**Kick-off: laser repair station**

Regional rail, port and energy authorities run their own workshops, where worn housings, brackets and shafts are welded up by hand. They want to weld and clad them by laser, with powder and argon. We will offer a six-axis robot arm on a pedestal, with a laser head and a perforated clamping table. These buyers go to tender and compare price and open interfaces. Their own fitters must be able to change wear parts with hand tools. Plan for 200 stations a year.

**What it must do**
- Carry 20 kg at the tool flange, head included, with the centre of mass up to 150 mm in front of the flange and 100 mm beside its axis.
- Reach 1,813 mm from the first axis to the wrist centre.
- Turn each of the three main axes at 150 degrees a second or faster.
- Repeat a position within 0.1 mm.
- Take workpieces up to 900 x 900 mm and 500 kg, on a work face 500 to 700 mm above the floor, and reach all of that area with the head upright.
- Give a focal spot of 0.5 to 0.8 mm from the customers' 0.2 mm fibre.

**What it must fit**
- Tool flange to ISO 9409-1-50-7-M6.
- QBH fibre connector; cooling water at 4 bar, argon at 0.5 bar.
- The workshops' clamps: 28 mm bores on a 100 mm grid, on the top and the sides.
- 400 V three-phase drives in a separate cabinet, which is not part of this job.
- M20 floor anchors, all within a 700 mm square.

**Surroundings and limits**
- Grinding dust, spatter and hosing down: the arm is to be IP65.
- The station, without its cabinet, may weigh 700 kg.
- Works cost: 30,000 euros at most, without laser source and cabinet.

Processes and suppliers are open.

---

**What the load asks of each axis**

The links follow from the reach: 160 mm from A1 to A2, 780 mm to A3, then a forearm of 860 mm set 150 mm above A3. That gives 160 + 780 + √(860² + 150²) = 1,813 mm.

For the stretched arm I estimate 30 kg of link, 40 kg at the elbow and 15 kg of wrist. With the payload, A2 holds 9.81 × (30 × 0.39 + 40 × 0.78 + 15 × 1.4 + 20 × 1.96) = 1,010 N m. At the wrist, the load's lever is √(303² + 100²) = 319 mm, so 196 N gives 63 N m.

| Axis | Needed, N m | Motor through its gears, N m | Reducer rating, N m | Speed, °/s |
|---|---|---|---|---|
| A1 | acceleration only | 8 × 128.6 × 0.8 = 823 | 1,176 | 200 |
| A2 | 1,010 | 12 × 128.6 × 0.8 = 1,235 | 1,176 | 175 |
| A3 | 330 | 6.3 × 121 × 0.8 = 610 | 600 | 190 |
| A4 | 63 | 1.6 × 80 × 0.7 = 90 | 82 | 430 |
| A5 | 63 | 1.8 × 80 × 0.7 = 101 | 82 | 430 |
| A6 | 20 | 1.8 × 50 × 0.7 = 63 | 33 | 630 |

A1 has about 171 kg m² of arm and load to turn, its own gears and rotor left aside. At its peak of 2,400 N m it reaches full speed in 171 × 3.49 / 2,400 = 0.25 s. A2 holds its load without a counterbalance, so there is none to buy or maintain.

**Choices that shape the arm**

| Question | Chosen | Rejected, and why |
|---|---|---|
| A5 and A6 motors | behind the elbow, driving nested shafts | At the wrist, 4.5 kg adds 39 N m to A3, and leads must pass A4's ±350° |
| A1 and A2 motors | beside the axis, with a pinion | On the axis they block the bore that the cables need |
| The 20:70 gear pair | before the 36.75:1 reducer | After it, 0.14 mm of backlash on an 87.5 mm radius is 2.9 mm at full reach; before it, 0.08 mm |
| Link arm | aluminium | About 6 litres of iron weigh 27 kg more: 103 of the 166 N m that A2 has to spare |
| Table plate | 15 mm | 25 mm adds about 125 kg and takes the station to 730 kg |

**Three axes driven through one slim forearm**

Three nested shafts run through the forearm. The outer one turns A4's strain-wave unit, the middle one A5 and the inner one A6. At 430°/s the A5 shaft makes 5,733 rpm, and its 48 mm bevels run at 14.4 m/s. They are therefore ground spiral gears in oil. A6 goes on through a belt and a second bevel pair.

The whole wrist hangs on A4's reducer, so that unit has paired taper roller bearings rated for 600 N m of tilting. The payload alone brings 196 N × 0.763 m = 150 N m at rest.

**Stopping a runaway arm**

A1 turns more than a full circle, so a slider trails in a track up to a crush tube. A2 and A3 have steel blocks with one-shot buffers. The stretched arm brings an estimated 905 J to A2's stop. At 45 kN that takes 20 of the buffer's 26 mm. The cast lug's 48 mm foot then bears 45 kN × 25.5 mm / 10,860 mm³ = 106 MPa. A356 needs temper T6 for that, with a yield of about 165 MPa; the drawing must ask for it. If the drive still pushes with its peak of 2,940 N m, the buffer needs 780 J × 158 mm / (7,110 − 1,010 − 2,940) N m = 39 mm: the cabinet must cut the drive first, or the buffer must be longer.

**From fibre to seam**

A 60 mm collimating lens and a 200 mm focusing lens make a spot of 0.2 × 200 / 60 = 0.67 mm, 10 mm below the nozzle tip. Two water-cooled copper mirrors fold the beam between them. Four set screws centre the nozzle on the beam. The powder lance turns and slides in a clamped eye, so its jet can be aimed.

**A table for the customers' clamps**

The top is 1,000 mm square with 100 bores, and each side has 29. On two sides, full ribs would end right behind two bores of the middle row and block them for clamps that reach through the plate, so the ribs' lower corners are cut out there, 60 mm deep. With 500 kg spread over it and 265 kg of its own, each leg bends its beam by 1,876 N × 85 mm / 6,000 mm³ = 27 MPa, against a yield of 345. The work face is at 600 mm.

The beam lies 199 mm beside A6. With the head turned outward over the far corner, the wrist centre is 1,277 mm from A2, which can reach 1,653 mm. Over the near edge it is 441 mm away, with A3 at about 160° of its 175°.

**Making 200 a year**

Sand patterns cost far less than metal dies, and the volume is too low to repay dies. Most flat parts are laser-cut. A1 and A2 use the same type of reducer, pinion and gear.

| Pieces | Material | Process, and what it asks |
|---|---|---|
| Base, column | ductile iron | sand cast, milled; walls 13 and 8 mm, draft, 3 mm of stock |
| Link arm, arm housing, wrist castings | A356 | sand cast, milled; link wall 9 mm, housing wall 7 mm |
| Forearm, barrel, collimator | 6061-T6 | turned |
| Adapter and head blocks | 6061-T6 | milled |
| Table top and skirts | S355 | laser-cut, welded, stress relieved, then milled and reamed; 5 mm of stock |
| Pedestal | S235 | laser-cut and sawn, welded; top faced afterwards |
| Pinions, centre gears | 16MnCr5 | hobbed, case-hardened; bores and bearing seats ground |
| Wrist shafts | C45; A6 shaft in hardened shafting | turned; seal tracks hardened and ground |
| Tool flange | 42CrMo4 | turned, drilled |
| Upright | 5052-H32 | laser-cut, folded |

Reducers, motors with brake and resolver, bearings, belts, bevels, seals, lenses, mirrors and the fibre receiver are bought.

**Cables that never cross the wrist**

Two harnesses rise through A1's bore. One serves the column's motors. The other passes A2 as loose cores over 185 mm, clamped at mid-range, so 125° of travel twists it 676° a metre. It then climbs the link in conduit and crosses A3 in a free loop of 810 mm. None of the arm's own wires passes A4, A5 or A6. The head's fibre and hoses run outside, from a bracket over the elbow to a ring above the head, and limit how far A4 and A6 may turn. A board in the base reads the six resolvers.

**Putting it together and keeping it running**

1. Weld and machine pedestal and table.
2. Build the A1 and A2 reducers with sleeves and gears on the bench. Join base and column, and bolt them to the pedestal.
3. Add the A2 reducer, the A1 and A2 motors, link arm, elbow, forearm and A4 drive.
4. Fit the wrist housing and long shafts, then the rear motors, and tension their belts. Finish the wrist with the A5 reducer, tilting body and A6 reducer.
5. Lay the harnesses, the arm's with its barrier already cast round the cores, close the covers, fill grease and oil, and zero the axes.
6. Mount the head, centre the nozzle and aim the lance.

A window in the motor plate serves to guide the rear belts onto their pulleys and to measure their tension; to change them, the plate must come off. The cover glass comes out after the nozzle nut is unscrewed.

**Check against the brief**

| Target | Verdict |
|---|---|
| 20 kg at the stated offset | met for holding torque on all axes; the 10 kg head, centred about 200 mm beside A6, also asks 20 N m there; missed for A4's bearings at the drives' peaks, until the supplier confirms them or the drives are limited |
| 1,813 mm reach | met |
| 150°/s on the main axes | met; the slowest is A2 at 175 |
| 0.1 mm repeatability | to be tested; A1's gear pair alone may take 0.08, so the other axes' shares must be added up before release |
| 900 x 900 mm, 500 kg | met for a spread load; missed for 500 kg hung from a side, which can tip the table |
| Work face 500 to 700 mm | met: 600 |
| Head upright over the whole area | within reach; clearance between arm, head and table to be tested |
| Spot 0.5 to 0.8 mm | met: 0.67 |
| Flange, QBH, 400 V | met: seven M6 on 50 mm, a QBH receiver, 400 V motors; the board's RS-485 protocol is still to be specified and laid open for tenders |
| 28 mm bores on a 100 mm grid | met for size and grid; open whether the workshops' own bolts hold in a 15 mm plate: the buyers must be asked, and if not, the bores need rings welded behind them, whose roughly 20 kg come off the 95 left for the floor frame |
| Water 4 bar, argon 0.5 bar | connections provided; tightness to be tested |
| Anchors within 700 mm | met: the floor plate is 580 square |
| IP65 | to be tested |
| 700 kg | to be confirmed: 605, partly estimated, without the table's floor frame, which may weigh 95 and is not yet calculated |
| Wear parts with hand tools | met for cover glass, nozzle tip and the arm's harness, whose barrier comes cast round its cores; met also for the rear belts, with hex keys: prop the wrist, take off both rear motors and the motor plate, change and tension the belts, and zero A5 and A6 again |
| 30,000 euros | not costed, for which quotes must be gathered; served by sand castings, laser-cut plate, shared A1 and A2 drive parts and no counterbalance |

Weak spots that remain:
- At the drives' peaks A4's bearings may see an estimated 1,000 to 1,140 N m. That relies on a momentary rating of twice their 600, which the supplier must confirm; 1,140 lies only 5% below that, so the estimate must be repeated with the weighed parts. Until then the drives must be limited so that these bearings stay within 600; what acceleration that leaves has to be worked out.
- The A3 loop bends more tightly than its cables like, so that harness is a wear part. The loop must be widened to the cables' limit, or a flexing test must set when to change them. A barrier poured in place would keep fitters from changing it, so each harness, spares included, comes with the barrier cast round its cores. The barrier stays outside the shoulder and need not pass the bores; a fitter only closes the split shoulder cover on it.
- The table is not tied to the robot and has no levelling feet. The legs' lower caps have open M20 threads for them. If the table is moved, its position must be taught again. It also tips if 500 kg hang from a side with their centre 70 mm outside it: about the feet's edge, 500 kg × 200 mm exceeds 265 kg × 370 mm. A floor frame must tie the legs to the pedestal's anchored plate; frame and anchors have to be calculated, and 95 kg are left for it.

The model that follows still lacks the table frame and any limit on the drives' peaks: no release without the frame, nor before A4's bearings are confirmed for the peaks or the drives limited.

design.py (build123d, millimetres) builds the pieces and their assembly, and ends with product, the parts list, where each made piece names the folder of its shop programs. Its other words: bodies: what moves as one, the first standing still; joins: how the copies of a body hold; joints: a tree, each at 0 in the pose drawn; couples: gears, screws, belts and cables; followers: pushed along until they touch; order: each copy with the way it comes from, and how far; show: about six seconds of the product at work; stands: false if it is held, hung or bolted down; mounted: what a wall, door or bench holds; pushed: stays until it is moved on; yearly: how many are made in a year; spec: the ratings, loads, sizes and flows of such a product; drives: what moves each axis; tools: tool points with their payload; harnesses: wires and cables with their ends, holds and runs, cut to length. Part 1 of 5:

FILE: design.py
"""Six-axis laser welding and cladding robot (20 kg, 1813 mm reach) on its pedestal, with head and table."""
import math
from collections import namedtuple
from functools import cache

from build123d import *


# ---------------------------------------------------------------- axes and pose
PEDESTAL_H = 230
SHOULDER_OUT, SHOULDER_UP = 160, 520
LINK_L, ELBOW_UP, FOREARM_L, HAND_L = 780, 150, 860, 153
LINK_LEAN, FOREARM_DIP, TOOL_TURN = 15, 1.5, -10

# ---------------------------------------------------------------- shop sizes
STOCK = 3  # machining stock on castings
DRAFT = math.tan(math.radians(1.5))
LEAD = 0.5  # lead-in of seats and spigots
SLIP, TIGHT = 0.04, 0.07  # off or on a shaft's diameter
K5, H7 = 0.005, 0.01  # on a shaft under a bearing, and on the bore round it
DOWEL_ROOM = 0.25  # each way along a dowel's slot
DRILL_POINT = 140
PITCH = {3: 0.5, 4: 0.7, 5: 0.8, 6: 1, 8: 1.25, 10: 1.5, 12: 1.75, 14: 1.5, 20: 2.5, 25: 1.5, 36: 1.5, 40: 1.5, 48: 1.5}
CLEAR = {3: 3.4, 4: 4.5, 5: 5.5, 6: 6.6, 8: 9, 10: 11, 12: 13.5, 20: 22}
SINK = {4: 8, 5: 10, 6: 11, 8: 14, 10: 17.5, 12: 20}

X, Y, Z, O = Vector(1, 0, 0), Vector(0, 1, 0), Vector(0, 0, 1), Vector(0, 0, 0)
ON_FLOOR = (Align.CENTER, Align.CENTER, Align.MIN)


# ---------------------------------------------------------------- features
def facing(way, at=O, across=None):
    """The plane through a point that looks along way."""
    return Plane(Vector(at), x_dir=across or (Y if abs(way.X) > 0.9 else Z if abs(way.X) > 0.6 else X), z_dir=way)


def place(way, at=O, across=None):
    return Location(facing(way, at, across))


def polar(r, angle):
    return r * math.cos(math.radians(angle)), r * math.sin(math.radians(angle))


def ring(way, at, d, count, start=0):
    """Points on a pitch circle."""
    return [facing(way, at).from_local_coords(polar(d / 2, start + k * 360 / count)) for k in range(count)]


def grid(way, at, wide, high):
    """The corners of a rectangle."""
    return [facing(way, at).from_local_coords((i * wide / 2, j * high / 2)) for i, j in ((-1, -1), (1, -1), (1, 1), (-1, 1))]


def shifted(points, by):
    return [Vector(p) + by for p in points]


def both_sides(half):
    """A symmetric outline from its right half."""
    return [*half, *[(-p[0], *p[1:]) for p in reversed(half) if p[0]]]


def outline(points, on=Plane.XY):
    """A polygon; a third number rounds that corner."""
    with BuildSketch(on) as sketch:
        with BuildLine():
            Polyline([p[:2] for p in points], close=True)
        make_face()
        for u, v, r in (p for p in points if len(p) == 3):
            fillet(sketch.vertices().sort_by_distance((u, v, 0))[0], r)
    return sketch.sketch


def oblong(on, wide, high, r=0):
    with BuildSketch(on) as sketch:
        if 2 * r == wide == high:
            Circle(r)
        elif 2 * r == min(wide, high):
            SlotOverall(max(wide, high), 2 * r, rotation=90 * (high > wide))
        elif r:
            RectangleRounded(wide, high, r)
        else:
            Rectangle(wide, high)
    return sketch.sketch


def disc(on, d):
    return oblong(on, d, d, d / 2)


def egg(on, r0, r1, length):
    """Two circles, the second one length along x, and their tangents."""
    a = math.degrees(math.acos((r0 - r1) / length))
    (u0, v0), (u1, v1) = polar(r0, a), polar(r1, a)
    with BuildSketch(on) as sketch:
        with BuildLine():
            ThreePointArc((u0, v0), (-r0, 0), (u0, -v0))
            Line((u0, -v0), (length + u1, -v1))
            ThreePointArc((length + u1, -v1), (length + r1, 0), (length + u1, v1))
            Line((length + u1, v1), (u0, v0))
        make_face()
    return sketch.sketch


def spin(points, on=Plane.XY, mode=Mode.ADD):
    """Revolves (radius, height) points about the plane's normal."""
    revolve(outline(points, Plane(on.origin, x_dir=on.x_dir, z_dir=-on.y_dir)), Axis(on.origin, on.z_dir), mode=mode)


def rod(way, at, d, length, mode=Mode.ADD):
    extrude(disc(facing(way, at), d), length, mode=mode)


def boss(way, at, d, length, edge=2, mode=Mode.ADD):
    """A cast boss, d across at its top, with draft and a rounded edge."""
    spin([(0, 0), (d / 2 + length * DRAFT, 0), (d / 2, length, edge), (0, length)], facing(way, at), mode)


def pad(way, at, wide, high, r, length, mode=Mode.ADD, across=None):
    """A cast pad, wide x high at its root, with draft."""
    on, less = facing(way, at, across), 2 * length * DRAFT
    loft([oblong(on, wide, high, r), oblong(on.offset(length), wide - less, high - less, r)], ruled=True, mode=mode)


def steps(start, *rows):
    """(radius, height) points of a stepped round from rows of (diameter, up to) or (diameter, up to, end diameter)."""
    points = []
    for d, end, *taper in rows:
        points += [p for p in ((d / 2, start), ((taper or [d])[0] / 2, end)) if p not in points[-1:]]
        start = end
    return points


Round = namedtuple("Round", "outer inner lead", defaults=(None, LEAD))


def section(piece):
    """The half section of a turned piece, with a lead-in on each square outside corner."""
    inner = piece.inner or [(0, piece.outer[0][1]), (0, piece.outer[-1][1])]
    loop, points = [Vector(*p) for p in piece.outer + inner[::-1]], []
    for a, b, c in zip(loop[-1:] + loop, loop, loop[1:] + loop[:1]):
        into, out = (b - a).normalized(), (c - b).normalized()
        broken = b.X > 0 and into.cross(out).Z > 0.9 and min((b - a).length, (c - b).length) > 1.9 * piece.lead
        points += [b - into * piece.lead, b + out * piece.lead] if broken else [b]
    return [(round(p.X, 4), round(p.Y, 4)) for p in points]


# A machined feature. way points out of the metal; size is a diameter, (wide, high, corner radius), a Track or a Snap.
# face, back face and groove clear depth above their points; the other kinds go depth into the metal.
# cored is the diameter that is open before the cut.
Cut = namedtuple("Cut", "name kind way points size depth cored", defaults=(0,))
Track = namedtuple("Track", "r wide start end")  # a slot along an arc, with the angles of its round ends

# Snap rings without lugs, SW on shafts and SB in bores: diameters of seat and groove, thickness, radial height.
Snap = namedtuple("Snap", "d groove thick high")
SNAPS = {"SW10": Snap(10, 9.5, 0.8, 1.3), "SW20": Snap(20, 19.2, 1.2, 1.75), "SW30": Snap(30, 29, 1.5, 2.3), "SW40": Snap(40, 39, 1.5, 2.3),
         "SB15": Snap(15, 15.6, 1, 1.3), "SB30": Snap(30, 31, 1.2, 2.1), "SB32": Snap(32, 33, 1.2, 2.1), "SB65": Snap(65, 66.2, 1.5, 2.3)}


def arc_slot(track):
    with BuildSketch() as sketch:
        with BuildLine(mode=Mode.PRIVATE):
            middle = CenterArc((0, 0), track.r, track.start, track.end - track.start)
        SlotArc(middle, track.wide)
    return sketch.sketch


def cutter(cut):
    with BuildPart() as part:
        if cut.kind == "groove":
            snap = cut.size
            spin(steps(0, (snap.groove, cut.depth), (2 * snap.d - snap.groove, 0)))
        elif cut.kind == "track":
            extrude(arc_slot(cut.size), cut.depth, dir=-Z)
        elif cut.kind == "notch":
            wide, high, r = cut.size
            loft([oblong(Plane.XY, wide, high, r), oblong(Plane.XY.offset(0.05 - r), wide - 2 * r + 0.1, high - 2 * r + 0.1, 0.05)], ruled=True)
        elif isinstance(cut.size, tuple):
            extrude(oblong(Plane.XY, *cut.size), cut.depth if cut.kind == "face" else -cut.depth)
        else:
            spin(cutter_section(cut))
    return part.solid()


def copies(piece, places):
    return [at * piece for at in places]


def machine(cuts):
    if cuts:
        add([tool for cut in cuts for tool in copies(cutter(cut), [place(cut.way, p) for p in cut.points])], mode=Mode.SUBTRACT)


def pilot_hole(cut):
    """Diameter and full depth of the drilled hole under a thread or a reamed fit."""
    if cut.kind.startswith("tap"):
        return round(cut.size - PITCH[cut.size], 2), cut.depth + 3 * PITCH[cut.size] * (cut.kind == "tap")
    if cut.kind.startswith("ream"):
        return round(cut.size - 0.2, 1), cut.depth + (cut.kind == "ream")
    return cut.size, cut.depth


def cutter_section(cut):
    r = cut.size / 2
    if cut.kind in ("face", "back face"):
        return [(0, 0), (r, 0), (r, cut.depth), (0, cut.depth)]
    if cut.kind == "seat":
        return [(0, 0), (r + LEAD, 0), (r, -LEAD), (r, -cut.depth), (0, -cut.depth)]
    if cut.kind in ("tap", "ream", "blind"):
        core, deep = pilot_hole(cut)
        point = core / 2 / math.tan(math.radians(DRILL_POINT / 2)) * (core <= 25)
        below = [(core / 2, -cut.depth), (core / 2, -deep)] if deep > cut.depth else []
        return [(0, 0), (r, 0), (r, -cut.depth), *below, (0, -deep - point)]
    return [(0, 0), (r, 0), (r, -cut.depth), (0, -cut.depth)]


def sunk(name, way, points, m, through, deep):
    """Clearance holes with counterbores for socket screws."""
    return [Cut(name + " counterbores", "sink", way, points, SINK[m], deep),
            Cut(name, "hole", way, shifted(points, -way * deep), CLEAR[m], through - deep)]


def dowel_slot(d, upright=False):
    """H7 across. It points at the other dowel, or at the pilot, and takes up the scatter of their distance."""
    long = d + 2 * DOWEL_ROOM
    return (d, long, d / 2) if upright else (long, d, d / 2)


def groove(name, at, way=Z):
    """For a snap ring that lies against the face at that point; way leads from the face into the ring."""
    return Cut(name, "groove", way, [at], SNAPS[name], SNAPS[name].thick + 0.1)


def notch(way, at, wide, high):
    """A 90 degree V: the zero of an axis."""
    deep = min(wide, high) / 2
    return Cut("zero notch", "notch", way, [at], (wide, high, deep), deep)


def grease_port(way, at, deep, m=14):
    """A drilled way, tapped for a sunk plug."""
    return [Cut("grease way", "hole", way, [at + way * 10], m - PITCH[m], deep + 10), Cut("plug thread", "tap", way, [at + way * 10], m, 24)]


def threads(cuts):
    return [{"male": False, "d": c.size, "pitch": PITCH[c.size], "from": Vector(p), "to": Vector(p) - c.way * c.depth}
            for c in cuts if c.kind.startswith("tap") for p in c.points]


def thread(d, start, end, male=True, pitch=None):
    return {"male": male, "d": d, "pitch": pitch or PITCH[d], "from": Z * start, "to": Z * end}


def turned(piece, cuts=()):
    with BuildPart() as part:
        spin(section(piece))
        machine(cuts)
    return part.part


def tube(d, wall, length):
    with BuildPart() as part:
        Cylinder(d / 2, length, align=ON_FLOOR)
        Hole(d / 2 - wall)
    return part.part


def plate(sketch, thick, cuts=()):
    with BuildPart() as part:
        extrude(sketch, thick, dir=Z)
        machine(cuts)
    return part.part


def casting(skin, room, cuts):
    with BuildPart() as part:
        add(skin)
        if room:
            add(room, mode=Mode.SUBTRACT)
        machine(cuts)
    return part.part


# DIN 6885 keys by shaft: width, depth in the shaft, height over the shaft, depth in the hub.
# The thin-walled shafts of 20, 30 and 90 take smaller keys than the standard gives them, and their hubs are keywayed to suit.
KEYS = {10: (3, 1.8, 1.2, 1.4), 14: (5, 3, 2, 2.3), 20: (3, 1.8, 1.2, 1.4), 22: (6, 3.5, 2.5, 2.8),
        30: (3, 1.8, 1.2, 1.4), 90: (10, 5, 3, 3.3)}
KEY_L = 10


def keyway(d, start, end):
    wide, _, _, deep = KEYS[d]
    extrude(oblong(facing(Z, ((d / 2 + deep) / 2, 0, start)), d / 2 + deep, wide), end - start, mode=Mode.SUBTRACT)


def fitted_key(d, middle, length):
    wide, deep, proud, _ = KEYS[d]
    extrude(oblong(facing(X, (d / 2 - deep, 0, middle)), wide, length, wide / 2), deep + proud)


def key_seat(d, *middles):
    wide, deep, _, _ = KEYS[d]
    return Cut("key seats", "pocket", X, [(d / 2, 0, z) for z in middles], (wide, KEY_L, wide / 2), deep)


# ---------------------------------------------------------------- table
TABLE, TABLE_H, TABLE_X, TABLE_T, SKIRT_H = 1000, 600, -1070, 15, 200
GRID, GRID_HOLE = 100, 28  # clamping system 28
TABLE_STOCK = 5  # on the top and the four sides: the weldment, which holds 3 either way, is stress relieved, then milled and reamed
LEG_D, LEG_WALL, LEG_SPAN, LEG_CAP_T = 100, 5, (640, 800), 20
LEG_L = TABLE_H - SKIRT_H - 2 * LEG_CAP_T
TABLE_INSIDE, RIB_T, RIB_H, RIB_X = TABLE - 2 * TABLE_T, 10, 120, 200
RIB_CUT = (60, 65)  # length and height of the room for clamps behind the side bores of the middle row
LEG_BEAM_CUTS = [Cut("leg threads", "tap through", Z, [(0, s * LEG_SPAN[1] / 2, LEG_CAP_T) for s in (-1, 1)], 20, LEG_CAP_T)]
LEG_CAP_CUTS = [Cut("stud thread", "tap through", Z, [(0, 0, LEG_CAP_T)], 20, LEG_CAP_T)]


def hole_grid(z, *patterns):
    return [Cut("clamping holes", "ream through", Z, [at.position + Z * z for counts in patterns for at in GridLocations(GRID, GRID, *counts)], GRID_HOLE, z)]


TABLE_TOP_CUTS, SKIRT_CUTS = hole_grid(TABLE_T, (10, 10)), hole_grid(TABLE_T, (10, 2), (9, 1))


def make_table_top():
    return plate(oblong(Plane.XY, TABLE, TABLE), TABLE_T, TABLE_TOP_CUTS)


def make_table_skirt():
    """Four alike, each butting on the next."""
    return plate(oblong(facing(Z, (-TABLE_T / 2, -TABLE_T / 2, 0)), TABLE - TABLE_T, SKIRT_H - TABLE_T), TABLE_T, SKIRT_CUTS)


def make_table_rib():
    end, low, (long, high) = TABLE_INSIDE / 2, -RIB_H / 2, RIB_CUT
    return plate(outline(both_sides([(end - long, low), (end - long, low + high, 10), (end, low + high), (end, -low)])), RIB_T)


def make_leg_beam():
    return plate(oblong(Plane.XY, 110, TABLE_INSIDE), LEG_CAP_T, LEG_BEAM_CUTS)


def make_leg():
    return tube(LEG_D, LEG_WALL, LEG_L)


def make_leg_cap():
    return plate(disc(Plane.XY, LEG_D), LEG_CAP_T, LEG_CAP_CUTS)


# ---------------------------------------------------------------- pedestal
FLOOR_PLATE, FLOOR_T, ANCHOR_PITCH, ANCHOR_D = 580, 15, 130, 22
TUBE_D, TUBE_WALL, TOP_T, TOP_HALF, TOP_HOLE = 350, 10, 22, (212, 195), 200
TUBE_L = PEDESTAL_H - FLOOR_T - TOP_T
GUSSET_T = 12
BASE_BOLTS = grid(Z, O, 344, 290)
BASE_PINS = [Vector(128, s * 160, 0) for s in (-1, 1)]
TOP_PLATE_CUTS = [Cut("base bolt threads", "tap through", Z, shifted(BASE_BOLTS, Z * TOP_T), 20, TOP_T),
                  Cut("locating pin holes", "ream through", Z, shifted(BASE_PINS, Z * TOP_T), 12, TOP_T)]


def cut_corners(x0, x1, half, c, on=Plane.XY):
    return outline([(x0 + c, -half), (x1 - c, -half), (x1, c - half), (x1, half - c),
                    (x1 - c, half), (x0 + c, half), (x0, half - c), (x0, c - half)], on)


def make_floor_plate():
    with BuildPart() as part:
        extrude(oblong(Plane.XY, FLOOR_PLATE, FLOOR_PLATE, 15), FLOOR_T)
        with Locations(*[(i * ANCHOR_PITCH, j * ANCHOR_PITCH) for i in range(-2, 3) for j in range(-2, 3) if 2 in (abs(i), abs(j))]):
            Hole(ANCHOR_D / 2)
        Hole(50)  # vent and drain
    return part.part


def make_pedestal_tube():
    return tube(TUBE_D, TUBE_WALL, TUBE_L)


def make_gusset():
    return plate(outline([(12, 0), (115, 0), (115, 15), (15, 85), (0, 85), (0, 12)]), GUSSET_T)


def make_top_plate():
    with BuildPart() as part:
        extrude(cut_corners(-TOP_HALF[0], *TOP_HALF, 35), TOP_T, dir=Z)
        Hole(TOP_HOLE / 2)
        machine(TOP_PLATE_CUTS)
    return part.part


# ---------------------------------------------------------------- reducers, bought
# z runs from the case's mounting face to the output face. The sizes follow each class, not one maker's sheet
Reducer = namedtuple("Reducer", "d thick pilot pilot_l case_pcd case_m case_n sink out_d out_z out_pcd out_m out_n out_deep bore hub")
MAIN = Reducer(244, 36, 200, 14, 222, 10, 12, 11, 160, 58, 120, 12, 8, 22, 65, 100)  # A1 and A2, hollow cycloidal
MID = Reducer(182, 20, 140, 38, 162, 8, 12, 9, 116, 28, 86, 10, 8, 18, 0, 24)  # A3, cycloidal
WAVE = Reducer(118, 36, 88, 4, 104, 5, 8, 10, 88, 40, 64, 5, 12, 10, 44, 44)  # A5, hollow strain wave
ROLL_BACK = 30  # A4: the gear set lies in a long pilot, behind two preloaded taper roller bearings that bear the wrist
ROLL = WAVE._replace(pilot_l=WAVE.pilot_l + ROLL_BACK)
SMALL = Reducer(84, 26, 60, 6, 74, 4, 8, 5, 60, 28, 43, 4, 8, 8, 0, 20)  # A6, strain wave
MAIN_RATIO, MID_RATIO, WAVE_RATIO, SMALL_RATIO = 36.75, 121, 80, 50
O_RING_Z = -7
GENERATOR_L, FLANGE_DOWEL_R = 30, 18
GEAR_HUB, GEAR_Z, GEAR_W = 90, -32, 16  # the centre gear's seat on the main reducer's input


def case_bolts(unit, frame, z=0):
    """The main reducer has no bolt where the pinion stands."""
    return [(frame * Pos(p)).position for p in ring(Z, Z * z, unit.case_pcd, unit.case_n)[unit is MAIN:]]


def output_bolts(unit, frame, z=0):
    return [(frame * Pos(p)).position for p in ring(Z, Z * (unit.out_z + z), unit.out_pcd, unit.out_n, 180 / unit.out_n)]


def output_cuts(unit):
    return [Cut("output threads", "tap", Z, output_bolts(unit, Pos()), unit.out_m, unit.out_deep)]


def make_reducer_case(unit):
    bore, race = min(unit.out_d, unit.pilot - 8) + 0.1, unit.out_d + 4.1
    recess = [(unit.pilot - SLIP, O_RING_Z - 2), (unit.pilot - 4.8, O_RING_Z + 2)] if unit in (MAIN, MID) else []
    return turned(Round(steps(-unit.pilot_l, *recess, (unit.pilot - SLIP, 0), (unit.d, unit.thick)),
                        steps(-unit.pilot_l, (bore, 4), (race, 14), (unit.out_d + 0.1, unit.thick))),
                  sunk("case bolts", Z, case_bolts(unit, Pos(), unit.thick), unit.case_m, unit.thick, unit.sink))


def make_reducer_output(unit):
    start = 4 - unit.pilot_l
    return turned(Round(steps(start, (min(unit.out_d, unit.pilot - 8), 4.05), (unit.out_d + 4, 13.95), (unit.out_d - SLIP, unit.out_z)),
                        steps(start, (unit.hub, 6), (unit.hub + 4, 12), (unit.bore, unit.out_z))), output_cuts(unit))


def make_roll_reducer_case():
    plug = Vector(*polar(ROLL.d / 2, 190), ROLL.thick - 8)
    with BuildPart() as part:
        spin(section(Round(steps(-ROLL.pilot_l, (ROLL.pilot - SLIP, 0), (ROLL.d, ROLL.thick)),
                           steps(-ROLL.pilot_l, (80.1, 2), (ROLL.out_d + 0.1, 12), (80.1, 24), (ROLL.out_d + 0.1, ROLL.thick)))))
        machine(sunk("case bolts", Z, case_bolts(ROLL, Pos(), ROLL.thick), ROLL.case_m, ROLL.thick, ROLL.sink))
        with BuildSketch(Plane(plug, z_dir=(plug.X, plug.Y, 0))):  # head of the grease plug
            Circle(4)
            RegularPolygon(2.3, 6, mode=Mode.SUBTRACT)
        extrude(amount=1, both=True)
    return part.part


def make_roll_reducer_output():
    return turned(Round(steps(-ROLL_BACK, (80, 2.05), (ROLL.out_d, 11.95), (80, 24.05), (ROLL.out_d - SLIP, ROLL.out_z)),
                        steps(-ROLL_BACK, (ROLL.hub, 6 - ROLL_BACK), (ROLL.hub + 4, 12 - ROLL_BACK), (ROLL.bore, ROLL.out_z))), output_cuts(ROLL))


def make_hand_reducer_case():
    """Its face has the line that the tool flange's line meets at the zero of A6."""
    with BuildPart() as part:
        add(make_reducer_case(SMALL))
        with PolarLocations(SMALL.case_pcd / 2, 1, -180 / SMALL.case_n):
            add(Pos(0, 0, SMALL.thick) * cutter(notch(Z, O, 9, 0.8)), mode=Mode.SUBTRACT)
    return part.part


def make_hand_reducer_output():
    with BuildPart() as part:
        add(make_reducer_output(SMALL))
        machine([Cut("dowel hole", "ream", Z, [(FLANGE_DOWEL_R, 0, SMALL.out_z)], 4, 6)])
    return part.part


def input_journal(unit):
    return (unit.hub - 0.1, 6.05), (unit.hub + 3.9, 11.95)


def make_main_reducer_input():
    with BuildPart() as part:
        spin(section(Round(steps(GEAR_Z, (GEAR_HUB + TIGHT, GEAR_Z + GEAR_W), *input_journal(MAIN)), steps(GEAR_Z, (70, 11.95)))))
        fitted_key(GEAR_HUB, GEAR_Z + GEAR_W / 2, 14)
    return part.part


def make_elbow_reducer_input():
    """The keyed shaft of the A3 motor slides into it."""
    with BuildPart() as part:
        spin(section(Round(steps(-76, (36, -36), *input_journal(MID)), steps(-76, (22, -42), (0, 11.95)))))
        keyway(22, -76, -42)
    return part.part


def make_wave_generator():
    with BuildPart() as part:
        spin(section(Round(steps(0, *input_journal(WAVE), (42, GENERATOR_L)), steps(0, (30, GENERATOR_L)))))
        keyway(30, 0, GENERATOR_L)
    return part.part


HAND_INPUT_GROOVES = [groove("SW10", Z * -24, -Z)]


def make_flange_reducer_input():
    with BuildPart() as part:
        spin(section(Round(steps(-26, (10, -12), (14, -4), *input_journal(SMALL)))))
        fitted_key(10, -18, KEY_L)
        machine(HAND_INPUT_GROOVES)
    return part.part


# ---------------------------------------------------------------- servomotors with brake and resolver, bought
# The flange face is z = 0, the shaft points to +z, the angled sockets stand on +x: (thread, y, z of the elbow).
Servo = namedtuple("Servo", "side length cap pilot pcd m flange shaft shaft_l power signal leads tapped", defaults=(False, False))
A1_MOTOR = Servo(110, 228, 0, 95, 130, 8, 14, 22, 45, (23, -28, -140), (17, 8, -198))
A2_MOTOR = Servo(126, 230, 0, 110, 145, 8, 14, 22, 45, (23, -22, -190), (17, 22, -205))
A3_MOTOR = Servo(110, 222, 32, 95, 130, 8, 14, 22, 45, (23, 18, -150), (17, -20, -165))
WRIST_MOTOR = Servo(64, 154, 0, 50, 70, 5, 7, 14, 45, (17, -13, -134), (17, 13, -134))
# The A4 motor lies in the arm housing, on a tapped flange IM B14; flying leads run from its back to a twin socket under the keel
A4_MOTOR = WRIST_MOTOR._replace(side=62, length=150, shaft_l=30, power=(17, -20, -153), signal=(17, 20, -153), leads=True, tapped=True)
CENTRE_THREAD = {14: (5, 12.5), 22: (8, 19)}  # DIN 332 D in the shaft's end
SPIGOT_L = 3
MOTOR_SEAT = SPIGOT_L + 2.3  # an O-ring of 3 lies under the spigot of A1, A2 and A3
SOCKET_UP, SOCKET_L, SOCKET_THREAD, REAR_SHAFT = 17, 26, 8, 15
PLUGS = {23: (27, 58), 17: (21, 46)}  # M23 and M17 round connectors: across, long
TWIN_FLANGE, TWIN_T = (64, 56, 5), 3
TWIN_SCREWS = grid(Z, O, 53, 44)
TWIN_MOUTHS = {kind: facing(-X, (10 - SOCKET_L, y, TWIN_T + SOCKET_UP)) for kind, y in (("power", 17), ("signal", -17))}


def motor_bolts(motor, frame, z=0):
    return [(frame * Pos(p)).position for p in ring(Z, Z * z, motor.pcd, 4, 45)]


def socket_mouth(motor, socket):
    return facing(Z, (motor.side / 2 + SOCKET_UP, socket[1], socket[2] + SOCKET_L))


def socket_thread(d, mouth):
    return {"male": True, "d": d, "pitch": 1, "from": mouth.origin, "to": mouth.offset(-SOCKET_THREAD).origin}


def socket_threads(motor):
    return [] if motor.leads else [socket_thread(socket[0], socket_mouth(motor, socket)) for socket in (motor.power, motor.signal)]


def angled_socket(d, mouth, up):
    extrude(oblong(facing(-up, mouth.offset(-SOCKET_L).origin), d + 4, d + 4, 4), SOCKET_UP + 3)
    spin([(0, 0), (d / 2, 0), (d / 2, -SOCKET_THREAD - 2), (d / 2 + 1, -SOCKET_THREAD - 2), (d / 2 + 1, -SOCKET_L - d / 2, 6), (0, -SOCKET_L - d / 2)], mouth)


def motor_rings(motor):
    """Outside, bore, back and front of what lies in the case."""
    brake, stator = -round(0.76 * motor.length), -round(0.55 * motor.length)
    return {"resolver": (37, REAR_SHAFT + 0.6, brake - 22, brake - 6), "brake": (round(0.68 * motor.side), REAR_SHAFT + 0.1, brake, stator - 8),
            "stator": (round(0.8 * motor.side), motor.side / 2 + 1, stator, -15)}


def make_motor_ring(motor, name):
    d, bore, back, front = motor_rings(motor)[name]
    return turned(Round(steps(back, (d, front)), steps(back, (bore, front))))


def motor_flange_cuts(motor):
    kind, d = ("tap through", motor.m) if motor.tapped else ("hole", CLEAR[motor.m])
    return [Cut("flange holes", kind, Z, motor_bolts(motor, Pos()), d, motor.flange)]


def make_motor(motor):
    half, back = motor.side / 2, motor.cap - motor.length
    relief = half - motor.pcd / math.sqrt(8) + motor.m * 0.95
    with BuildPart() as part:
        extrude(oblong(Plane.XY, motor.side, motor.side, motor.m), back)
        for corner in grid(Z, Z * -motor.flange, motor.side, motor.side):
            extrude(oblong(facing(Z, corner), 2 * relief, 2 * relief, motor.m), -motor.length, mode=Mode.SUBTRACT)
        chamfer(part.faces().sort_by(Axis.Z)[0].edges(), 2)
        with BuildSketch(Plane.XY.offset(-motor.flange)):  # flutes along the case
            with PolarLocations(half, 4):
                with GridLocations(1, 2 * (half - relief) - 9, 1, 2):
                    Rectangle(3, 2.5)
        extrude(amount=-motor.length, mode=Mode.SUBTRACT)
        for z in (motor_rings(motor)["brake"][2], motor_rings(motor)["stator"][2] - 4, -motor.flange - 10):  # seams between the case's sections
            with BuildSketch(Plane.XY.offset(z)):
                Rectangle(motor.side + 2, motor.side + 2)
                Rectangle(motor.side - 1.6, motor.side - 1.6, mode=Mode.SUBTRACT)
            extrude(amount=1, mode=Mode.SUBTRACT)
        if motor.cap:
            boss(-Z, Z * back, min(motor.side - 6, motor.pcd - 2 * motor.m - 1), motor.cap, motor.m)
        boss(-Z, Z * -motor.length, 0.38 * motor.side, motor.m - 2, 1.5)
        spin(section(Round(steps(-1, (motor.pilot - SLIP, SPIGOT_L)))))
        for socket in (motor.power, motor.signal):
            if motor.leads:
                rod(Z, (0, *socket[1:]), 10, 4)
            else:
                angled_socket(socket[0], socket_mouth(motor, socket), X)
        machine(motor_flange_cuts(motor))
        rooms = [row for d, _, start, end in motor_rings(motor).values() for row in ((REAR_SHAFT + 0.1, start), (d, end))]
        spin([(0, 10 - motor.length), *steps(10 - motor.length, *rooms, (motor.shaft + 3.1, SPIGOT_L)), (0, SPIGOT_L)], mode=Mode.SUBTRACT)
    return part.part


def rotor_cuts(motor):
    return [Cut("centre thread", "tap", Z, [Z * motor.shaft_l], *CENTRE_THREAD[motor.shaft])]


def make_rotor(motor):
    _, _, back, front = motor_rings(motor)["stator"]
    with BuildPart() as part:
        spin(section(Round(steps(12 - motor.length, (REAR_SHAFT, back + 0.05), (motor.side / 2, front - 0.05), (motor.shaft + 3, 12),
                                 (motor.shaft - 0.025, motor.shaft_l)))))
        fitted_key(motor.shaft, 6 + motor.shaft_l / 2, motor.shaft_l - 17)
        machine(rotor_cuts(motor))
    return part.part


def make_plug(d):
    across, long = PLUGS[d]
    return turned(Round(steps(-SOCKET_THREAD, (across, 10), (across - 3, 14), (across - 1, long - 20), (across - 5, long - SOCKET_THREAD)),
                        steps(-SOCKET_THREAD, (d, 0), (0, long - SOCKET_THREAD))))


def make_twin_socket():
    with BuildPart() as part:
        extrude(oblong(Plane.XY, *TWIN_FLANGE), TWIN_T)
        for mouth in TWIN_MOUTHS.values():
            angled_socket(17, mouth, Z)
        machine([screw_holes(TWIN_SCREWS, 4, TWIN_T)])
    return part.part


# ---------------------------------------------------------------- end stops and zeroing gauges
# Each stop of A1, A2 and A3 lies 1 to 2.5 degrees past the range and is crushed once, taking up the swing at full speed and load.
# The stretched arm brings 780 J to A2, and its weight 125 J more: that takes 20 mm of the buffer's stroke of 26, at 45 kN.
Stop = namedtuple("Stop", "wide thick high m screw_l grip buffer_d buffer_l")
SHOULDER_STOP, ELBOW_STOP = Stop(60, 26, 26, 12, 35, 13, 25, 36), Stop(56, 26, 20, 10, 25, 9, 20, 18)
STOP_SCREWS = [Vector(s * 17, 0, 0) for s in (-1, 1)]
# A1 turns more than once round: a bridge in the column's track trails a slider along the base's track, up to a crush tube.
BASE_TRACK, BASE_TRACK_DEEP, COLUMN_TRACK_DEEP = Track(146, 24, 130, 230), 22, 10
COLUMN_TRACK, SLIDER, SLIDER_H = BASE_TRACK._replace(wide=25, start=12, end=348), BASE_TRACK._replace(wide=23.8, start=176, end=184), 33
SLIDER_TRAVEL, CRUSH_ANGLE, CRUSH_TUBE, CRUSH_WALL, CRUSH_L = 22.3, 41, 20, 2, 50
CRUSH_SCREW = Vector(0, -CRUSH_TUBE / 2, CRUSH_L / 2 - 8)
CRUSH_TUBE_CUTS = [Cut("screw hole", "hole", -Y, [CRUSH_SCREW], CLEAR[5], CRUSH_WALL),
                   Cut("key hole", "hole", Y, [CRUSH_SCREW + Y * CRUSH_TUBE], SINK[5], CRUSH_WALL)]
GAUGE_PIN_D, SHORT_PIN, LONG_PIN = 6, 14.5, 66.5  # the zeroing probe presses a cartridge's pin into the notch of the next link


def buffer_seats(stop):
    return [place(way, way * (stop.thick / 2) + Z * (stop.buffer_d / 2 + 0.5)) for way in (Y, -Y)]


def stop_block_cuts(stop):
    return [*sunk("screws", Z, shifted(STOP_SCREWS, Z * stop.high), stop.m, stop.high, stop.high - stop.grip),
            Cut("buffer thread", "tap through", Y, [buffer_seats(stop)[0].position], 8, stop.thick)]


def stop_block(stop):
    return plate(oblong(Plane.XY, stop.wide, stop.thick, 3), stop.high, stop_block_cuts(stop))


def make_stop_block():
    return stop_block(SHOULDER_STOP)


def make_elbow_stop_block():
    return stop_block(ELBOW_STOP)


def make_stop_slider():
    return plate(arc_slot(SLIDER), SLIDER_H)


def make_crush_tube():
    with BuildPart() as part:
        extrude(oblong(Plane.XY, CRUSH_TUBE, CRUSH_TUBE, 2 * CRUSH_WALL), CRUSH_L / 2, both=True)
        extrude(oblong(Plane.XY, *[CRUSH_TUBE - 2 * CRUSH_WALL] * 2, CRUSH_WALL), CRUSH_L / 2, both=True, mode=Mode.SUBTRACT)
        machine(CRUSH_TUBE_CUTS)
    return part.part


def about_y(at, r, angle):
    """A frame that looks along y, r from the point; its x points outward, at the angle from x toward z."""
    u, v = polar(1, angle)
    return place(Y, at + Vector(u, 0, v) * r, Vector(u, 0, v))


def stop_cuts(stop, frame, size, up=0):
    return [Cut("stop pad", "face", Y, [frame.position + Z * up], size, STOCK + 1),
            Cut("stop threads", "tap", Y, [(frame * Pos(p)).position for p in STOP_SCREWS], stop.m, stop.screw_l - stop.grip + 3)]


def gauge_cuts(way, at, through):
    return [Cut("gauge thread", "tap", way, [at], 8, 10), Cut("gauge pin hole", "hole", way, [at], GAUGE_PIN_D, through)]


# ---------------------------------------------------------------- base
BASE_H, BASE_R, BASE_WALL, FOOT_T = 270, 170, 13, 20
BULGE_R, BULGE_OUT = 154, 48
TAIL_X, TAIL_HALF = 226, 100
A1_FACE = 300
A1_UNIT = place(-Z, Z * A1_FACE)  # the reducer hangs from the column, its output stands on the base
DECK_Z, DECK_T = A1_FACE - MAIN.out_z, 16
WINDOW_Z, WINDOW = 135, (150, 190, 15)
PANEL_SCREWS = [Vector(TAIL_X, y, WINDOW_Z + z) for y in (-86, 86) for z in (-92, 0, 92)]
BASE_EARTH = Vector(TAIL_X, -10, 239)
BASE_CLAMPS = [place(Z, (55, 108 * s, 70), X * s) for s in (1, -1)]  # on cast shelves, for the two harnesses
SHELF_T = 12
BASE_FLOOR, BASE_OPENING, BOTTOM_COVER_D, BOTTOM_COVER_T, BOTTOM_RECESS = 8, 270, 300, 3, 8  # a sunk cover closes the base from below
BOTTOM_SCREWS = ring(Z, O, BOTTOM_COVER_D - 14, 10)
A1_GAUGE_R, A1_GAUGE_ANGLE = 181, 245
CRUSH_TUBES = [Rot(0, 0, s * CRUSH_ANGLE) * place(Y * -s, (1 - BASE_TRACK.r, 0, BASE_H - BASE_TRACK_DEEP + CRUSH_TUBE / 2), X * s) for s in (1, -1)]
BASE_SHELF_CUTS = [Cut("clamp threads", "tap through", -Z, [at.position - Z * SHELF_T for at in BASE_CLAMPS], 5, SHELF_T)]
BASE_CUTS = [
    Cut("foot", "face", -Z, [(10, 0, 0)], (470, 400, 40), STOCK, 250),
    Cut("cover recess", "pocket", -Z, [O], BOTTOM_COVER_D + 2, BOTTOM_RECESS, BASE_OPENING - 4),
    Cut("cover threads", "tap through", -Z, shifted(BOTTOM_SCREWS, Z * BOTTOM_RECESS), 4, BASE_FLOOR),
    Cut("bolt holes", "hole", -Z, BASE_BOLTS, CLEAR[20], FOOT_T + 2),
    Cut("locating pin hole", "ream through", -Z, BASE_PINS[:1], 12, FOOT_T + 2),
    Cut("locating pin slot", "slot", -Z, BASE_PINS[1:], dowel_slot(12, True), FOOT_T + 2),
    Cut("bolt seats", "face", Z, shifted(BASE_BOLTS, Z * (FOOT_T - 2)), 36, 5),
    Cut("reducer pad", "face", Z, [Z * (DECK_Z + 6)], 200, STOCK + 1, 80),
    Cut("reducer seat", "seat", Z, [Z * (DECK_Z + 6)], MAIN.out_d, 6, 80),
    Cut("cable way", "pocket", Z, [Z * DECK_Z], 90, DECK_T + STOCK + 1, 80),
    Cut("output bolt holes", "hole", Z, output_bolts(MAIN, A1_UNIT), CLEAR[12], DECK_T + STOCK),
    Cut("output bolt seat", "back face", -Z, [Z * (DECK_Z - DECK_T)], 144, STOCK + 1, 90),
    Cut("track of the stop", "track", Z, [Z * BASE_H], BASE_TRACK, BASE_TRACK_DEEP),
    Cut("crush tube threads", "tap", Z, [(at * Pos(CRUSH_SCREW)).position for at in CRUSH_TUBES], 5, 9),
    Cut("gauge face", "face", Z, [(-A1_GAUGE_R, 0, BASE_H - 1)], 22, 2),
    notch(Z, (-A1_GAUGE_R, 0, BASE_H - 1), 12, 3),
    Cut("panel face", "face", X, [(TAIL_X, 0, WINDOW_Z)], (230, 290, 12), STOCK + 2, 120),
    Cut("panel threads", "tap", X, PANEL_SCREWS, 5, 10),
    Cut("earth thread", "tap", X, [BASE_EARTH], 6, 9)]


def base_drum(z, inset):
    inset += (z - BASE_H / 2) * math.tan(math.radians(1.1))
    return egg(facing(Z, Z * z, -X), BASE_R - inset, BULGE_R - inset, BULGE_OUT)


@cache
def base_skin():
    with BuildPart() as part:
        loft([cut_corners(-209, 216, 183, 24, Plane.XY.offset(-STOCK)), cut_corners(-208, 215, 182, 24, Plane.XY.offset(FOOT_T - 2)),
              cut_corners(-206, 213, 180, 23, Plane.XY.offset(FOOT_T))], ruled=True)
        loft([base_drum(FOOT_T - 4, 0), base_drum(BASE_H - 18, 0), base_drum(BASE_H, 5)], ruled=True)
        fillet(part.faces().filter_by_position(Axis.Z, FOOT_T - 0.1, FOOT_T + 0.1)[0].inner_wires()[0].edges(), 7)
        rows = ((-STOCK, TAIL_HALF + 5, 4.5), (BASE_H - 28, TAIL_HALF, 3.2), (BASE_H - 2, TAIL_HALF - 34, STOCK))
        loft([outline([(0, -half), (TAIL_X + out, -half), (TAIL_X + out, half), (0, half)], Plane.XY.offset(z)) for z, half, out in rows], ruled=True)
        spin([(0, DECK_Z + 6 + STOCK), (93, DECK_Z + 6 + STOCK), (98, DECK_Z), (127, DECK_Z, 5), (129, BASE_H + 1), (0, BASE_H + 1)], mode=Mode.SUBTRACT)
    return part.part


@cache
def base_room():
    under, inside = DECK_Z - DECK_T - STOCK, TAIL_HALF - BASE_WALL
    with BuildPart() as part:
        loft([base_drum(-STOCK - 1, BASE_WALL), base_drum(BASE_H - 13, BASE_WALL)], ruled=True)
        extrude(outline(both_sides([(inside + 5, -STOCK - 1), (inside, BASE_H - 33, 8), (inside - 27, BASE_H - 12, 8)]), facing(X, X * 60)), TAIL_X - 76, dir=X)
        spin([(42, under), (78, under), (90, DECK_Z - 14), (139, DECK_Z - 14, 12), (140, BASE_H), (42, BASE_H)], mode=Mode.SUBTRACT)
        spin([(BASE_OPENING / 2, -STOCK - 2), (TAIL_X + 20, -STOCK - 2), (TAIL_X + 20, BASE_FLOOR), (BASE_R + 6, BASE_FLOOR),
              (BASE_R - 6, BASE_FLOOR + BOTTOM_RECESS), (BASE_OPENING / 2, BASE_FLOOR + BOTTOM_RECESS, 3)], mode=Mode.SUBTRACT)
        extrude(oblong(facing(X, (TAIL_X - 20, 0, WINDOW_Z)), *WINDOW), 32)
        with Locations(Z * (BASE_H - BASE_TRACK_DEEP - 16)):  # under the track of the stop
            add(plate(arc_slot(BASE_TRACK._replace(wide=BASE_TRACK.wide + 20)), 30), mode=Mode.SUBTRACT)
        for at in BASE_CLAMPS:
            extrude(oblong(Plane(at * Pos(0, 16, 0)), 24, 76, 6), -SHELF_T, mode=Mode.SUBTRACT)
    return part.part


def make_base():
    return casting(base_skin(), base_room(), BASE_CUTS + BASE_SHELF_CUTS)


# ---------------------------------------------------------------- rotating column
MODULE, PINION_TEETH, GEAR_TEETH = 2.5, 20, 70  # first stage of A1 and A2
CENTRES = MODULE * (PINION_TEETH + GEAR_TEETH) / 2
A2_AT, A2_FACE, A2_PINION_ANGLE = Vector(-SHOULDER_OUT, 0, SHOULDER_UP), 72, 28
A2_UNIT = place(Y, A2_AT + Y * A2_FACE) * Rot(0, 0, A2_PINION_ANGLE)
MOTOR_BACK, GEAR_ROOM, SEAL_D, SEAL_W = 116, 37, 80, 8  # from the reducer's mounting face
A1_DRIVE = place(-Z, (A1_UNIT * Pos(CENTRES, 0, -MOTOR_BACK)).position, -Y)
A2_DRIVE = place(Y, (A2_UNIT * Pos(CENTRES, 0, -MOTOR_BACK)).position)
RIM_Z, RIM_R, DOME_R, DOME_Z, DRUM_R, DRUM_FRONT, COLUMN_WALL = BASE_H + 2, 170, 135, 412, 135, -10, 8
OIL_PLUGS = [A2_AT + Vector(0, -16, s * 97) for s in (-1, 1)]
# Each gear room has two ports: grease is pumped in at one until it shows at the other. That of A1 leaves by the capped pipe.
A1_GREASE = Vector(CENTRES + 14, 56, 401)
BREATHER_AT, BREATHER_D = Vector(-156, -20, 328), 22
HATCH_AT, HATCH = Vector(-25, 142, 375), (84, 38, 14)
HATCH_SCREWS = grid(Y, HATCH_AT, 102, 34)
OUTLET_AT, OUTLET_D = Vector(34.5, -8, DOME_Z + 2), 36  # the plugs of the A1 and A2 motors pass through it
COLUMN_CLAMP = place(Y, HATCH_AT + Vector(20, -56, 6), -X)  # on a post behind the hatch
SIDE_PAD_Y, SIDE_PAD_Z = 176, 289
STOP_R, PEG_Y, A2_GAUGE_R = 158, 67, 146
HARNESS_WAY = 32  # from the dome to the drum: an M23 plug passes at the least size of the casting
A2_STOPS = [about_y(A2_UNIT.position, STOP_R, angle) * Rot(0, 0, turn) * Pos(0, -SHOULDER_STOP.buffer_l - SHOULDER_STOP.thick / 2, 0)
            for angle, turn in ((254, 0), (346, 180))]
A1_GAUGE = Vector(*polar(A1_GAUGE_R, A1_GAUGE_ANGLE), RIM_Z + 14)
A2_GAUGE = about_y(A2_AT + Y * (PEG_Y - LONG_PIN - 1.5), A2_GAUGE_R, 125)
PINION_BEARING_Z = 66  # from the motor's flange, right behind the teeth


def drive_cuts(name, unit, drive, motor):
    """Seats and threads for a main reducer, its cable seal, its motor and the bearing of its pinion."""
    out, at = Plane(unit).z_dir, unit.position
    return [Cut(name + " reducer seat", "seat", out, [at], MAIN.pilot, MAIN.pilot_l + 1, 186),
            Cut(name + " case threads", "tap", out, case_bolts(MAIN, unit), 10, 18),
            Cut(name + " seal face", "face", out, [at - out * GEAR_ROOM], 104, STOCK, 60),
            Cut(name + " seal seat", "seat", out, [at - out * GEAR_ROOM], SEAL_D, SEAL_W, 60),
            Cut(name + " motor face", "face", -out, [drive.position], (motor.side + 4, motor.side + 4, 11), STOCK + 1, 56),
            Cut(name + " motor seat", "seat", -out, [drive.position], motor.pilot, MOTOR_SEAT, 56),
            Cut(name + " pinion bearing seat", "seat", -out, [drive.position + out * (PINION_BEARING_Z - 8)], 62 + H7, 23, 54),
            Cut(name + " motor threads", "tap", -out, motor_bolts(motor, drive), 8, 13)]


COLUMN_CUTS = [
    Cut("underside", "face", -Z, [Z * RIM_Z], 410, 2 * STOCK, 230),
    Cut("A1 reducer recess", "pocket", -Z, [Z * RIM_Z], MAIN.d + 8, A1_FACE - RIM_Z, 186),
    Cut("track of the stop", "track", -Z, [Z * RIM_Z], COLUMN_TRACK, COLUMN_TRACK_DEEP),
    *drive_cuts("A1", A1_UNIT, A1_DRIVE, A1_MOTOR),
    Cut("A2 reducer face", "face", Y, [A2_UNIT.position], 2 * DRUM_R - 3, STOCK + 1, 186),
    *drive_cuts("A2", A2_UNIT, A2_DRIVE, A2_MOTOR),
    Cut("oil plug seats", "face", -Y, OIL_PLUGS, 26, 5),
    Cut("oil ways", "blind", -Y, OIL_PLUGS, 12.5, 60),
    Cut("oil plug threads", "tap", -Y, OIL_PLUGS, 14, 14),
    Cut("transport threads", "tap", -Y, [(x, -SIDE_PAD_Y, SIDE_PAD_Z + 2) for x in (-37, 5, 47)], 12, 18),
    *stop_cuts(SHOULDER_STOP, A2_STOPS[0], 88), *stop_cuts(SHOULDER_STOP, A2_STOPS[1], (96, 56, 11), 7),
    Cut("hatch face", "face", Y, [HATCH_AT], (130, 74, 15), STOCK + 1),
    Cut("hatch threads", "tap", Y, HATCH_SCREWS, 5, 9),
    Cut("outlet face", "face", Z, [OUTLET_AT], OUTLET_D + 5.5, 6),
    Cut("breather face", "face", -X, [BREATHER_AT], 28, 5),
    Cut("breather seat", "seat", -X, [BREATHER_AT], BREATHER_D + 0.1, 16),
    Cut("breather way", "hole", -X, [BREATHER_AT + X * 16], 16, 50),
    Cut("A1 gauge seat", "face", -Y, [A1_GAUGE + Vector(-10, 9, 16)], (46, 32, 5.5), 24),
    Cut("A2 gauge seat", "face", -Y, [A2_GAUGE.position], 16, 8), *gauge_cuts(-Y, A2_GAUGE.position, 62)]
COLUMN_PORTS = grease_port(Y, A1_GREASE, 42)
COLUMN_JIG_CUTS = [Cut("A1 gauge thread", "tap through", Z, [A1_GAUGE], 8, A1_GAUGE.Z - RIM_Z), Cut("outlet", "hole", Z, [OUTLET_AT], OUTLET_D, 14),
                   Cut("clamp thread", "tap", Y, [COLUMN_CLAMP.position], 5, 10)]

@cache
def column_skin():
    low, motor_at = RIM_Z - STOCK, A2_DRIVE.position
    with BuildPart() as part:
        spin([(0, low), (RIM_R, low), (RIM_R, 304, 4), (DOME_R, 328, 10), (DOME_R, DOME_Z - 3, 34), (0, DOME_Z + 3)])
        pad(Y, (-72, -200, 418), 168, 42, 4, 200 + motor_at.Y - STOCK, Mode.SUBTRACT)  # room for the A2 motor
        spin([(0, DRUM_FRONT - 18), (98, DRUM_FRONT), (DRUM_R - 0.5, DRUM_FRONT, 8), (DRUM_R + 1, 0), (DRUM_R + 0.3, 25),
              (DRUM_R - 1, 27), (DRUM_R - 2.3, A2_FACE + STOCK), (0, A2_FACE + STOCK)], facing(Y, A2_AT))
        root = Vector(motor_at.X, 0, motor_at.Z)
        boss(-Y, root, 146, 36, 6)
        pad(-Y, root, 129, 129, 12, STOCK - motor_at.Y)
        pad(Y, root, 129, 129, 12, 6)
        boss(Y, root, 147, 10, 6)
        pad(Y, (-68, 0, 412), 80, 60, 12, HARNESS_WAY - 3 + COLUMN_WALL)  # over the way of the harness
        boss(Y, root, 78, PEG_Y - 2, 8)  # over the A2 pinion
        top = A1_DRIVE.position + Z * STOCK
        loft([oblong(facing(Z, (CENTRES, 0, 296)), 90, 90, 40), oblong(facing(Z, top - Z * 60), 92, 92, 40),
              oblong(facing(Z, top - Z * 24), 112, 112, 14), oblong(facing(Z, top), 112, 112, 14)], ruled=True)
        boss(Z, OUTLET_AT - Z * 8, OUTLET_D + 5, 8 + STOCK)
        for side in (-Y, Y):
            pad(side, (-8, 0, SIDE_PAD_Z), 176, 42, 4, SIDE_PAD_Y)  # transport pads
            pad(side, (-160, 0, SIDE_PAD_Z - 1), 36, 30, 4, 88)
        pad(Y, (-150, 0, 340), 90, 132, 10, 61)  # web under the drum
        pad(-Y, (-150, 0, 340), 90, 132, 10, 3)
        pad(-Y, (BREATHER_AT.X + 25, 0, BREATHER_AT.Z - 6), 56, 50, 8, 38)
        pad(Y, (HATCH_AT.X, 0, HATCH_AT.Z), 126, 66, 14, HATCH_AT.Y + STOCK)
        for stop, (outward, wide, back) in zip(A2_STOPS, ((-6, 76, 0), (3, 64, 26))):  # the front pad reaches into the drum, the rear one down to the dome
            on = Plane(stop * Pos(outward, -back / 2, 0))
            for side, length in ((Y, A2_FACE + STOCK - 0.5), (-Y, 2)):
                pad(side, (on.origin.X, 0, on.origin.Z), wide, 32 + back, 6, length, across=on.x_dir)
        for plug in OIL_PLUGS:
            boss(-Y, (plug.X, 0, plug.Z), 30, STOCK - plug.Y)
        gauge = Plane(A2_GAUGE * Pos(-7, 0, 0))
        for side, length in ((Y, PEG_Y - 8), (-Y, 3)):
            pad(side, (gauge.origin.X, 0, gauge.origin.Z), 36, 23, 9, length, across=gauge.x_dir)
    return part.part


@cache
def column_room():
    """Two grease rooms for the gears, and between them the dry way of the harness."""
    wall = COLUMN_WALL
    with BuildPart() as part:
        floor = A1_FACE + GEAR_ROOM + wall
        spin([(0, floor), (DOME_R - wall, floor, 5), (DOME_R - wall, DOME_Z - 20, 22), (48, DOME_Z - 20), (40, DOME_Z - wall), (0, DOME_Z - wall)])
        back = A2_FACE - GEAR_ROOM - wall
        spin([(0, DRUM_FRONT - 11), (98, DRUM_FRONT + 7), (DRUM_R - wall, DRUM_FRONT + 7, 5), (DRUM_R - wall, back, 5), (0, back)], facing(Y, A2_AT))
        extrude(outline([(-40, 360), (-105, 360), (-138, 420), (-150, 452), (-104, 482), (-40, 410)], Plane.XZ.offset(3)), HARNESS_WAY, dir=Y)
        rod(Z, OUTLET_AT - Z * 40, OUTLET_D + 10, 30)
        extrude(oblong(facing(Y, (HATCH_AT.X, 60, HATCH_AT.Z)), *HATCH), HATCH_AT.Y - 55)
        extrude(oblong(facing(Z, (COLUMN_CLAMP.position.X, COLUMN_CLAMP.position.Y - 10, floor - 1)), 22, 20, 4), 60, mode=Mode.SUBTRACT)
        for plug in OIL_PLUGS:
            rod(Y, plug, 26, 50, Mode.SUBTRACT)
        for unit in (A1_UNIT, A2_UNIT):
            on, pinion = Plane(unit), Plane(unit * Pos(CENTRES, 0, 0))
            extrude(disc(pinion, 78), -MOTOR_BACK, mode=Mode.SUBTRACT)
            neck = PINION_BEARING_Z - MOTOR_BACK
            spin([(0, -13), (30.5, -13, 3), (30.5, neck + 14), (28.5, neck + 12), (28.5, neck - 2), (32.5, neck - 7),
                  (32.5, -MOTOR_BACK - 5), (0, -MOTOR_BACK - 5)], pinion)
            spin([(0, 5), (96, 5), (96, -GEAR_ROOM, 4), (51, -GEAR_ROOM), (48, 2 - GEAR_ROOM), (36, 2 - GEAR_ROOM), (36, -60), (0, -60)], on)
            spin([(36, -GEAR_ROOM), (58, -GEAR_ROOM - 2), (46, -GEAR_ROOM - 12), (36, -GEAR_ROOM - 12, 3)], on, Mode.SUBTRACT)
        rod(-Z, Z * (A1_FACE - STOCK), MAIN.d + 2, 40)
    return part.part


def make_column():
    return casting(column_skin(), column_room(), COLUMN_CUTS + COLUMN_JIG_CUTS + COLUMN_PORTS)


# ---------------------------------------------------------------- link arm: z from A2 to A3, y away from the column
LINK_IN, LINK_PARTING, LINK_WALL = 110, 180, 9
LINK_STATIONS = (140, 300, 510, 645)
# y, radius round A2, half widths at the stations, radius round A3
LINK_ROWS = [(LINK_IN + 2, 50, (30, 22, 20, 23), 36), (152, 103, (78, 59, 48, 54), 76), (168, 110, (90, 72, 59, 64), 84),
             (LINK_PARTING, 110.5, (90.5, 72.5, 59.5, 64.5), 84.5), (250, 108.5, (88.5, 70.5, 57.5, 62.5), 82.5)]
LINK_BACK = [(194, -120), (234, 340), (188, 875)]  # y, z: the arc of the outer face
A3_FACE = 88
A3_UNIT = place(Y, Y * A3_FACE)
# z, reducer, its place, flange, hole in the flange, opening, cover diameter, y of the cover's seat
Hub = namedtuple("Hub", "z unit frame flange way opening cover seat")
LINK_HUBS = [Hub(0, MAIN, place(Y, Y * A2_FACE), 16, 72, 146, 184, 196), Hub(LINK_L, MID, Pos(0, 0, LINK_L) * A3_UNIT, 15, 56, 108, 144, 188)]
COVER_T = WASHER_T = 4
LINK_EARTH = Vector(MAIN.out_pcd / 2, A2_FACE + MAIN.out_z + LINK_HUBS[0].flange, 0)
LINK_BOSSES = [Vector(-60, 130, 135), Vector(-42, 124, 660)]  # threads for lifting eyes
LINK_CLAMPS = [place(Y, (-24, 235, z), -Z) for z in (225, 485)]  # of the conduit on its back
HOSE_HOLDERS = [place(Y, at, Z) for at in ((-24, 235, 210), (-34, 219, 677))]  # for the user's hoses, on the front half of the back
LINK_PADS = [at.position for at in LINK_CLAMPS + HOSE_HOLDERS]
LUG_R, LUG_Y, A3_GAUGE_R = 124, 86, 114  # the lug that meets the stop and the gauge of A3
LUG_TIPS, LUG_BACKING = [Vector(0, PEG_Y, STOP_R), Vector(0, LUG_Y, LINK_L - LUG_R)], 20
LUG_BACK = LINK_IN + 24  # y of the bosses behind the lugs


def cover_screws(hub):
    return ring(Y, (0, hub.seat, hub.z), hub.cover - 18, 6)


def hub_cuts(hub):
    face = hub.frame.position.Y + hub.unit.out_z
    return [Cut("hub face", "face", -Y, [(0, LINK_IN, hub.z)], hub.unit.out_d + 50, STOCK + 1, 50),
            Cut("output seat", "seat", -Y, [(0, LINK_IN, hub.z)], hub.unit.out_d, face - LINK_IN, 50),
            Cut("output bolt holes", "hole", -Y, output_bolts(hub.unit, hub.frame), CLEAR[hub.unit.out_m], hub.flange + STOCK),
            Cut("cover seat", "face", Y, [(0, hub.seat, hub.z)], hub.cover + 2, 30, hub.opening - 6),
            Cut("bolt seat", "face", Y, [(0, face + hub.flange, hub.z)], hub.opening - 4, STOCK + 1, 50),
            Cut("cover threads", "tap", Y, cover_screws(hub), 5, 10)]


LINK_CUTS = [*hub_cuts(LINK_HUBS[0]), *hub_cuts(LINK_HUBS[1]), Cut("lifting threads", "tap", -Y, LINK_BOSSES, 8, 12),
             Cut("earth thread", "tap", Y, [LINK_EARTH], 6, 9),
             Cut("clamp pads", "face", Y, LINK_PADS, (50, 30, 11), STOCK + 1),
             Cut("clamp threads", "tap", Y, LINK_PADS, 5, 10),
             Cut("tips of the lugs", "face", -Y, LUG_TIPS, 44, STOCK + 1),
             notch(-Y, (0, PEG_Y, A2_GAUGE_R), 3, 8), notch(-Y, (0, LUG_Y, LINK_L - A3_GAUGE_R), 3, 8),
             Cut("flat at the gate", "face", Y, [(0, LINK_PARTING - 16, -121.5)], (70, 24, 11), 34)]
